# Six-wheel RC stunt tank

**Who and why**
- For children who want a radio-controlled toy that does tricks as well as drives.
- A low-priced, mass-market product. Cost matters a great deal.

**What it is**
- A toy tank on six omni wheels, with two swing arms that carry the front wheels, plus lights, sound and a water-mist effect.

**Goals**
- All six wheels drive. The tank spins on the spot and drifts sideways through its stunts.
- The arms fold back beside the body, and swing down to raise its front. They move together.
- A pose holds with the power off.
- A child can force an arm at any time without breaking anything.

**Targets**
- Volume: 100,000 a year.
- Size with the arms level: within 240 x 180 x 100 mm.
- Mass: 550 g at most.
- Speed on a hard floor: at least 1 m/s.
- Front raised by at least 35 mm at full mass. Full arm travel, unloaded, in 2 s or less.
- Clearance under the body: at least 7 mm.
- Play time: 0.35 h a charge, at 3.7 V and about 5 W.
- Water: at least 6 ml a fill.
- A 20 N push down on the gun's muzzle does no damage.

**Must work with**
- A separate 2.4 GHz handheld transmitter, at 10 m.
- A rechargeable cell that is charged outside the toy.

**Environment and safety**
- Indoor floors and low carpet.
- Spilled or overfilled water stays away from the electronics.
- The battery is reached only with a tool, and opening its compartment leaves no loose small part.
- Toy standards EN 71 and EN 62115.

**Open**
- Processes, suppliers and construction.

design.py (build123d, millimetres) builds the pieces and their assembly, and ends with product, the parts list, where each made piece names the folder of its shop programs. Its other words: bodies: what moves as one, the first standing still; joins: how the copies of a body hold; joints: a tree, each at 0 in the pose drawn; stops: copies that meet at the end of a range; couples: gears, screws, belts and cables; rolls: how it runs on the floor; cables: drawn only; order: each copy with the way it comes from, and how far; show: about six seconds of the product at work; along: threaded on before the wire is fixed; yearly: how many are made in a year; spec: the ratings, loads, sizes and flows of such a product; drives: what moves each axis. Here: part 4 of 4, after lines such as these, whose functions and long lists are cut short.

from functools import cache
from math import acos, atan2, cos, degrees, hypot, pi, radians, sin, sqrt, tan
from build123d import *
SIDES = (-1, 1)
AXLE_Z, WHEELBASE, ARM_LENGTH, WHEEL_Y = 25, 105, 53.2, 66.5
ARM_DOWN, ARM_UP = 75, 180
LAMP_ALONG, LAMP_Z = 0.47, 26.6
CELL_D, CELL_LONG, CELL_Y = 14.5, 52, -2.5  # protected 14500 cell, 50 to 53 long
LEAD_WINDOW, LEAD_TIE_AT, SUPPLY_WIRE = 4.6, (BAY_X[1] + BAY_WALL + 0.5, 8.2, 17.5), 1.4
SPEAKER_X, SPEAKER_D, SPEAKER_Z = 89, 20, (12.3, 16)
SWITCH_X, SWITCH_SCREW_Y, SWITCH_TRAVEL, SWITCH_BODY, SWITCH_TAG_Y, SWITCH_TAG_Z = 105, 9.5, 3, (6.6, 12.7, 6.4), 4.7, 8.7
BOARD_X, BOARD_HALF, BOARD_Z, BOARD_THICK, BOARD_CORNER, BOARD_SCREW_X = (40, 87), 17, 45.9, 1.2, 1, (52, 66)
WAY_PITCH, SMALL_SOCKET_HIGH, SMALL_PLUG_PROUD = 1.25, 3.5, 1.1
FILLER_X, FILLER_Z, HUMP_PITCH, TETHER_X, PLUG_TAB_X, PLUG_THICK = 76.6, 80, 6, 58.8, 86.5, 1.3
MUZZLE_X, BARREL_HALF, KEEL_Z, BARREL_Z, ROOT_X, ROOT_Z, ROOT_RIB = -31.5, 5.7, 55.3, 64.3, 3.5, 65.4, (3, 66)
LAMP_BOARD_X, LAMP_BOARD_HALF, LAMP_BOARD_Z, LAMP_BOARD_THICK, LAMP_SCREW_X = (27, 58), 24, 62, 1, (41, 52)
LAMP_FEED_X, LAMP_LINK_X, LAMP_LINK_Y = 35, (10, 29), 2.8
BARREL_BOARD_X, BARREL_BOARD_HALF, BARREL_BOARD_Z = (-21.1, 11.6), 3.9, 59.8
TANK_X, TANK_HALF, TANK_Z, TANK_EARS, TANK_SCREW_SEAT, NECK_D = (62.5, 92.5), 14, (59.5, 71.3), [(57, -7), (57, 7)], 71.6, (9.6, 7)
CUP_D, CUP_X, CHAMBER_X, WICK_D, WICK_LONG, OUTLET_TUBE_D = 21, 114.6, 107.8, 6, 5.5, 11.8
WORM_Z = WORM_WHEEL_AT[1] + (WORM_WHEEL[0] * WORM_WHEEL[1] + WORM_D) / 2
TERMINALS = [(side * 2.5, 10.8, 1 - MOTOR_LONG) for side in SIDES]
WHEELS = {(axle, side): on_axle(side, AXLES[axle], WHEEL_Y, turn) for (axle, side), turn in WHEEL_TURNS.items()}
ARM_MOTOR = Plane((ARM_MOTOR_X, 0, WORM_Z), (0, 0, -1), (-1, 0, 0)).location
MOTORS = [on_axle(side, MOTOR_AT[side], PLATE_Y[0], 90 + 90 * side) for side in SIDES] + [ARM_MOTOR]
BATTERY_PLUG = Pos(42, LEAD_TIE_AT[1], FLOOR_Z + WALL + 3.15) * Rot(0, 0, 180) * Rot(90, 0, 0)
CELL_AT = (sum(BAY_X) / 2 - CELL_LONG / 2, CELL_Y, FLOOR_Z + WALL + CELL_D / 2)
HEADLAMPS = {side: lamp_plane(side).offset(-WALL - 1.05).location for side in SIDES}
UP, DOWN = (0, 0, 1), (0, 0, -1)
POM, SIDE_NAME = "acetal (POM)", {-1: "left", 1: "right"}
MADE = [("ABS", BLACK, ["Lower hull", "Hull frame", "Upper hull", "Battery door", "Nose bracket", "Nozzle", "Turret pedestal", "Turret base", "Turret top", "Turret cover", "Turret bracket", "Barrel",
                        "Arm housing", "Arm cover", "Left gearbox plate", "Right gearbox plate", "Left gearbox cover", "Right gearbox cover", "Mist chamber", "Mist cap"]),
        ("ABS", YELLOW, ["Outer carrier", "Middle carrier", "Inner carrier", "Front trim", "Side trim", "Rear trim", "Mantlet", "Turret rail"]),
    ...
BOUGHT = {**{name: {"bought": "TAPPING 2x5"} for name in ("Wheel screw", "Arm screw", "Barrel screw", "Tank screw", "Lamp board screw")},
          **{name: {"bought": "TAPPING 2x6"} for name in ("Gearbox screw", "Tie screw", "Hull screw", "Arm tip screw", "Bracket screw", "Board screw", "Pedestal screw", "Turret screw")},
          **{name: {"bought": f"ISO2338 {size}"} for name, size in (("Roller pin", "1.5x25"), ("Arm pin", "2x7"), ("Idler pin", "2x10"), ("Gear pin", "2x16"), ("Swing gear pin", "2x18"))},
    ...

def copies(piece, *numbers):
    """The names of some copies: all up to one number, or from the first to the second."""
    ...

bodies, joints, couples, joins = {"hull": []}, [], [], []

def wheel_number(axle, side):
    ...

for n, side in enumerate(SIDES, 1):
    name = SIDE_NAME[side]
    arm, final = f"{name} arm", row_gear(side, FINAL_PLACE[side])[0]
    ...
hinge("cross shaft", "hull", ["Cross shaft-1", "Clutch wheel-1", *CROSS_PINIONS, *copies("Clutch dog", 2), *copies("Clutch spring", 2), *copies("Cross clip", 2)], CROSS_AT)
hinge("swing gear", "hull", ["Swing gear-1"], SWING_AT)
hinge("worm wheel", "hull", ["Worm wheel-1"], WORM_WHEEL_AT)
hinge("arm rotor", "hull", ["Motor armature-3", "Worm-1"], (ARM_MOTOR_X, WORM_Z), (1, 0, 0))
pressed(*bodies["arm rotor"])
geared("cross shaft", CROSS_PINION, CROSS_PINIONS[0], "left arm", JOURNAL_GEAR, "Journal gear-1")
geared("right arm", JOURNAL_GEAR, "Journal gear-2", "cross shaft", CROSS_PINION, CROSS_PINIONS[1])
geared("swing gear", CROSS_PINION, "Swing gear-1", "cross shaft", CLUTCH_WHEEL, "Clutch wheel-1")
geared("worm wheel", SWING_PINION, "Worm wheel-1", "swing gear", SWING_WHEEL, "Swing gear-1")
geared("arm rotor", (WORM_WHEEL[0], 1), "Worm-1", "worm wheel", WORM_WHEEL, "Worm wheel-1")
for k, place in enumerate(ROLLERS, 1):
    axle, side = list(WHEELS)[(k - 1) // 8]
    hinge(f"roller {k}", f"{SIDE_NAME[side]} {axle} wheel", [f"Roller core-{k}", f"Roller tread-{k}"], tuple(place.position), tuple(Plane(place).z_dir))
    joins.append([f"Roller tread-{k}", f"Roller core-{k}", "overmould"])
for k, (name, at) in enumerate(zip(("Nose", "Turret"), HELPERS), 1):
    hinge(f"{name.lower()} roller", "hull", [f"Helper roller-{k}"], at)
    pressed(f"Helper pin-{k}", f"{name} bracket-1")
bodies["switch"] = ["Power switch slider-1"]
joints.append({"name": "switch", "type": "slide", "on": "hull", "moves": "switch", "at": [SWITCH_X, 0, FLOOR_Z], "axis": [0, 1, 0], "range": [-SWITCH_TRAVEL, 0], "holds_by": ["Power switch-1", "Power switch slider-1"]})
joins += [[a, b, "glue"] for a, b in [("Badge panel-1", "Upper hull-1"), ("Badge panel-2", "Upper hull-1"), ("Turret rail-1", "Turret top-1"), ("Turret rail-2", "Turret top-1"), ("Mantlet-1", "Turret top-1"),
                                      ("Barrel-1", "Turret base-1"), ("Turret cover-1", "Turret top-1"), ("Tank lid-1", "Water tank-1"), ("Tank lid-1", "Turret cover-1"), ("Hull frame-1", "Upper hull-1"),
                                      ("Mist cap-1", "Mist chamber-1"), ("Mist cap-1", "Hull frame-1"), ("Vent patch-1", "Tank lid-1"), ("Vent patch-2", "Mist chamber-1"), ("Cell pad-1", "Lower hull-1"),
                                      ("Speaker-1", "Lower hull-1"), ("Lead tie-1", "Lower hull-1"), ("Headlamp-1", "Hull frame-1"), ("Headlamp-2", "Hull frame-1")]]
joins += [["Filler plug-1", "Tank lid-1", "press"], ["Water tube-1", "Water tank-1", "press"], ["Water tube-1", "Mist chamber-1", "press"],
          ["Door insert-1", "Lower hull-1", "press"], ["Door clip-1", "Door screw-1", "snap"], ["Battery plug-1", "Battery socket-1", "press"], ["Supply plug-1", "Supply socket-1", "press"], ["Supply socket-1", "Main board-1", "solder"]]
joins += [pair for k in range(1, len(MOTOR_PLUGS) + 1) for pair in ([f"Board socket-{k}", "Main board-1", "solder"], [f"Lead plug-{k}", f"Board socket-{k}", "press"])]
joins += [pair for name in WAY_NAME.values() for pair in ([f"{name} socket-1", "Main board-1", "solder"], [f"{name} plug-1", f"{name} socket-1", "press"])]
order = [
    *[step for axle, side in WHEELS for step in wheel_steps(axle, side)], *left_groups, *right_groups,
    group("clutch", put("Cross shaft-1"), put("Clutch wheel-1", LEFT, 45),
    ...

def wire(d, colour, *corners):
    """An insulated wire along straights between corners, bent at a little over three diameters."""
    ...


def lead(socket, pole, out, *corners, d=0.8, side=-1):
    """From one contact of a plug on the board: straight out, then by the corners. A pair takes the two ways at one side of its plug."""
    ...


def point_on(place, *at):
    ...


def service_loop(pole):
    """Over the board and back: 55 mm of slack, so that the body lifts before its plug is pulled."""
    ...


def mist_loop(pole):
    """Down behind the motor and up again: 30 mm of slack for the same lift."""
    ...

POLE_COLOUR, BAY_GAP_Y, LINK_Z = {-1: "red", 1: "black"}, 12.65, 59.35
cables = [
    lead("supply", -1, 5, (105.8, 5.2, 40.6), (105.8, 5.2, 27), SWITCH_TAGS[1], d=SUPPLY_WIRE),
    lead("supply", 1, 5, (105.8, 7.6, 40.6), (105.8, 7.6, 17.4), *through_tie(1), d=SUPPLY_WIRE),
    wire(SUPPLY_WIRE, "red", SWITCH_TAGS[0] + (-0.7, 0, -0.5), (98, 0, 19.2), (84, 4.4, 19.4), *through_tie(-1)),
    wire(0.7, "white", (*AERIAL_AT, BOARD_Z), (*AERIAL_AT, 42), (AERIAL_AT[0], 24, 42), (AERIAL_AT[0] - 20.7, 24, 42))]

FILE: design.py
for pole in SIDES:
    tag = (pole + 1) // 2
    cables += [
        wire(SUPPLY_WIRE, POLE_COLOUR[pole], point_on(BATTERY_PLUG, 0, -pole, 0), point_on(BATTERY_PLUG, 14, -pole, 0), (CELL_AT[0] + 2, CELL_Y + 6.5 - pole * 0.5, 15 - pole * 0.9)),
        lead("arm motor", pole, 4 - pole * 0.6, (34 + pole * 0.6, -11.2 + pole * 0.5, WORM_Z + pole * 2.5), point_on(ARM_MOTOR, *TERMINALS[1 - tag])),
        lead("left motor", pole, 2.7, (91.7, 13.4 + pole, 44.1), (81.6 - pole * 2.4, 13 + pole, 44.1), point_on(MOTORS[0], *TERMINALS[1 - tag])),
        lead("right motor", pole, 6 - pole * 1.5, point_on(MOTORS[1], *TERMINALS[tag])),
        lead("mist disc", pole, 7, *mist_loop(pole), d=0.7),
        lead("speaker", pole, 4.9 - pole * 0.7, (34 + pole * 0.7, 11, 44.4), (34 + pole * 0.7, BAY_GAP_Y, 39 + pole * 2), (34 + pole * 0.7, BAY_GAP_Y, 16.4 + pole * 0.5), (75.6 + pole * 0.5, BAY_GAP_Y, 15.2),
             (78.2 + pole * 0.5, pole * 2, 15.2), (SPEAKER_X - 7.5, pole * 2, 15.85), d=0.7),
        lead("turret lamps", pole, BOARD_X[0] - SMALL_PLUG_PROUD - LAMP_FEED_X, *service_loop(pole), d=0.7),
        wire(0.7, POLE_COLOUR[pole], *[(x, pole * LAMP_LINK_Y, z) for x, z in ((LAMP_LINK_X[1], LAMP_BOARD_Z), (LAMP_LINK_X[1], LINK_Z), (21, LINK_Z), (14, 61.5), (LAMP_LINK_X[0], BARREL_BOARD_Z + 1.35))])]
    for side, lamp in HEADLAMPS.items():
        out, tip = side * pole, sorted((point_on(lamp, k * 1.2, 0, -1.2) for k in SIDES), key=lambda at: at.X)[(side * pole + 1) // 2]
        drop = (-10.3 + out * 0.8, side * (29.2 + out * 0.6))
        cables.append(lead("headlamps", pole, 16, (8 + out * 0.4, side * 11 + pole * 0.6, 46.4), (-2 + out * 0.5, side * 21 + pole * 0.6, 41), (*drop, 38.4), (*drop, LAMP_Z + 0.2), tip, d=0.7, side=side))

product = {
    "name": "RC stunt tank toy with omni wheels and swing arms",
    "yearly": 100000,
    "pieces": {**{name: {"folder": name.lower().replace(" ", "_"), "material": material, "finish": finish} for material, finish, names in MADE for name in names}, **BOUGHT},
    "bodies": bodies, "joints": joints, "couples": couples, "joins": joins, "order": order, "cables": cables,
    # Wheels: 4 mN m x 27.7 x 0.77. Arms: the two clutches slip at 0.25 N m together; the motor stalls at 4 mN m x 449 x 0.86 x 0.41 for the greased worm, or 0.63 N m.
    "drives": [*[{"joint": f"{SIDE_NAME[side]} rear wheel", "by": [f"Motor can-{n}", f"Motor armature-{n}"], "rated": 0.025, "peak": 0.085, "speed": 2400} for n, side in enumerate(SIDES, 1)],
               {"joint": "left arm", "by": ["Motor can-3", "Motor armature-3"], "rated": 0.16, "peak": 0.25, "speed": 150}],
    "stops": [{"joint": f"{SIDE_NAME[side]} arm", "at": at, "between": [f"Arm housing-{n}", f"{SIDE_NAME[side].title()} gearbox cover-1"]} for n, side in enumerate(SIDES, 1) for at in (-ARM_DOWN, ARM_UP)]
             + [{"joint": "switch", "at": at, "between": ["Power switch slider-1", "Power switch-1"]} for at in (-SWITCH_TRAVEL, 0)],
    "rolls": {"along": [-1, 0, 0], "wheels": [[f"{SIDE_NAME[side]} {axle} wheel", *copies("Roller tread", 8 * wheel_number(axle, side) - 7, 8 * wheel_number(axle, side))] for axle, side in WHEELS]},
    "show": [{"light": True, "seconds": 0.4}, {"move": {"roll": 200}, "seconds": 1.2}, {"move": {"roll": 280, "left arm": 45}, "seconds": 0.8}, {"move": {"left arm": ARM_UP}, "seconds": 1.1},
             {"move": {"roll": 0}, "seconds": 1.4}, {"move": {"left arm": 0}, "seconds": 1.3}],
    "spec": {"size": [210, 160, 90], "grams": 435, "volts": 3.7, "watts": 5, "run_hours": 0.35, "use": "toy",
             "loads": [{"on": "Barrel-1", "newtons": 20, "way": list(DOWN), "at": [MUZZLE_X + 2, 0, BARREL_Z]}, {"joint": "left arm", "newton_metres": 0.25},
                       *[{"joint": f"{name} rear wheel", "newton_metres": 0.085} for name in SIDE_NAME.values()]],
             "flows": [{"of": "water", "bar": 0, "in": [FILLER_X, 0, TANK_Z[1] - 2], "out": [CHAMBER_X + 2, 0, AXLE_Z], "bore": 2}]},
}
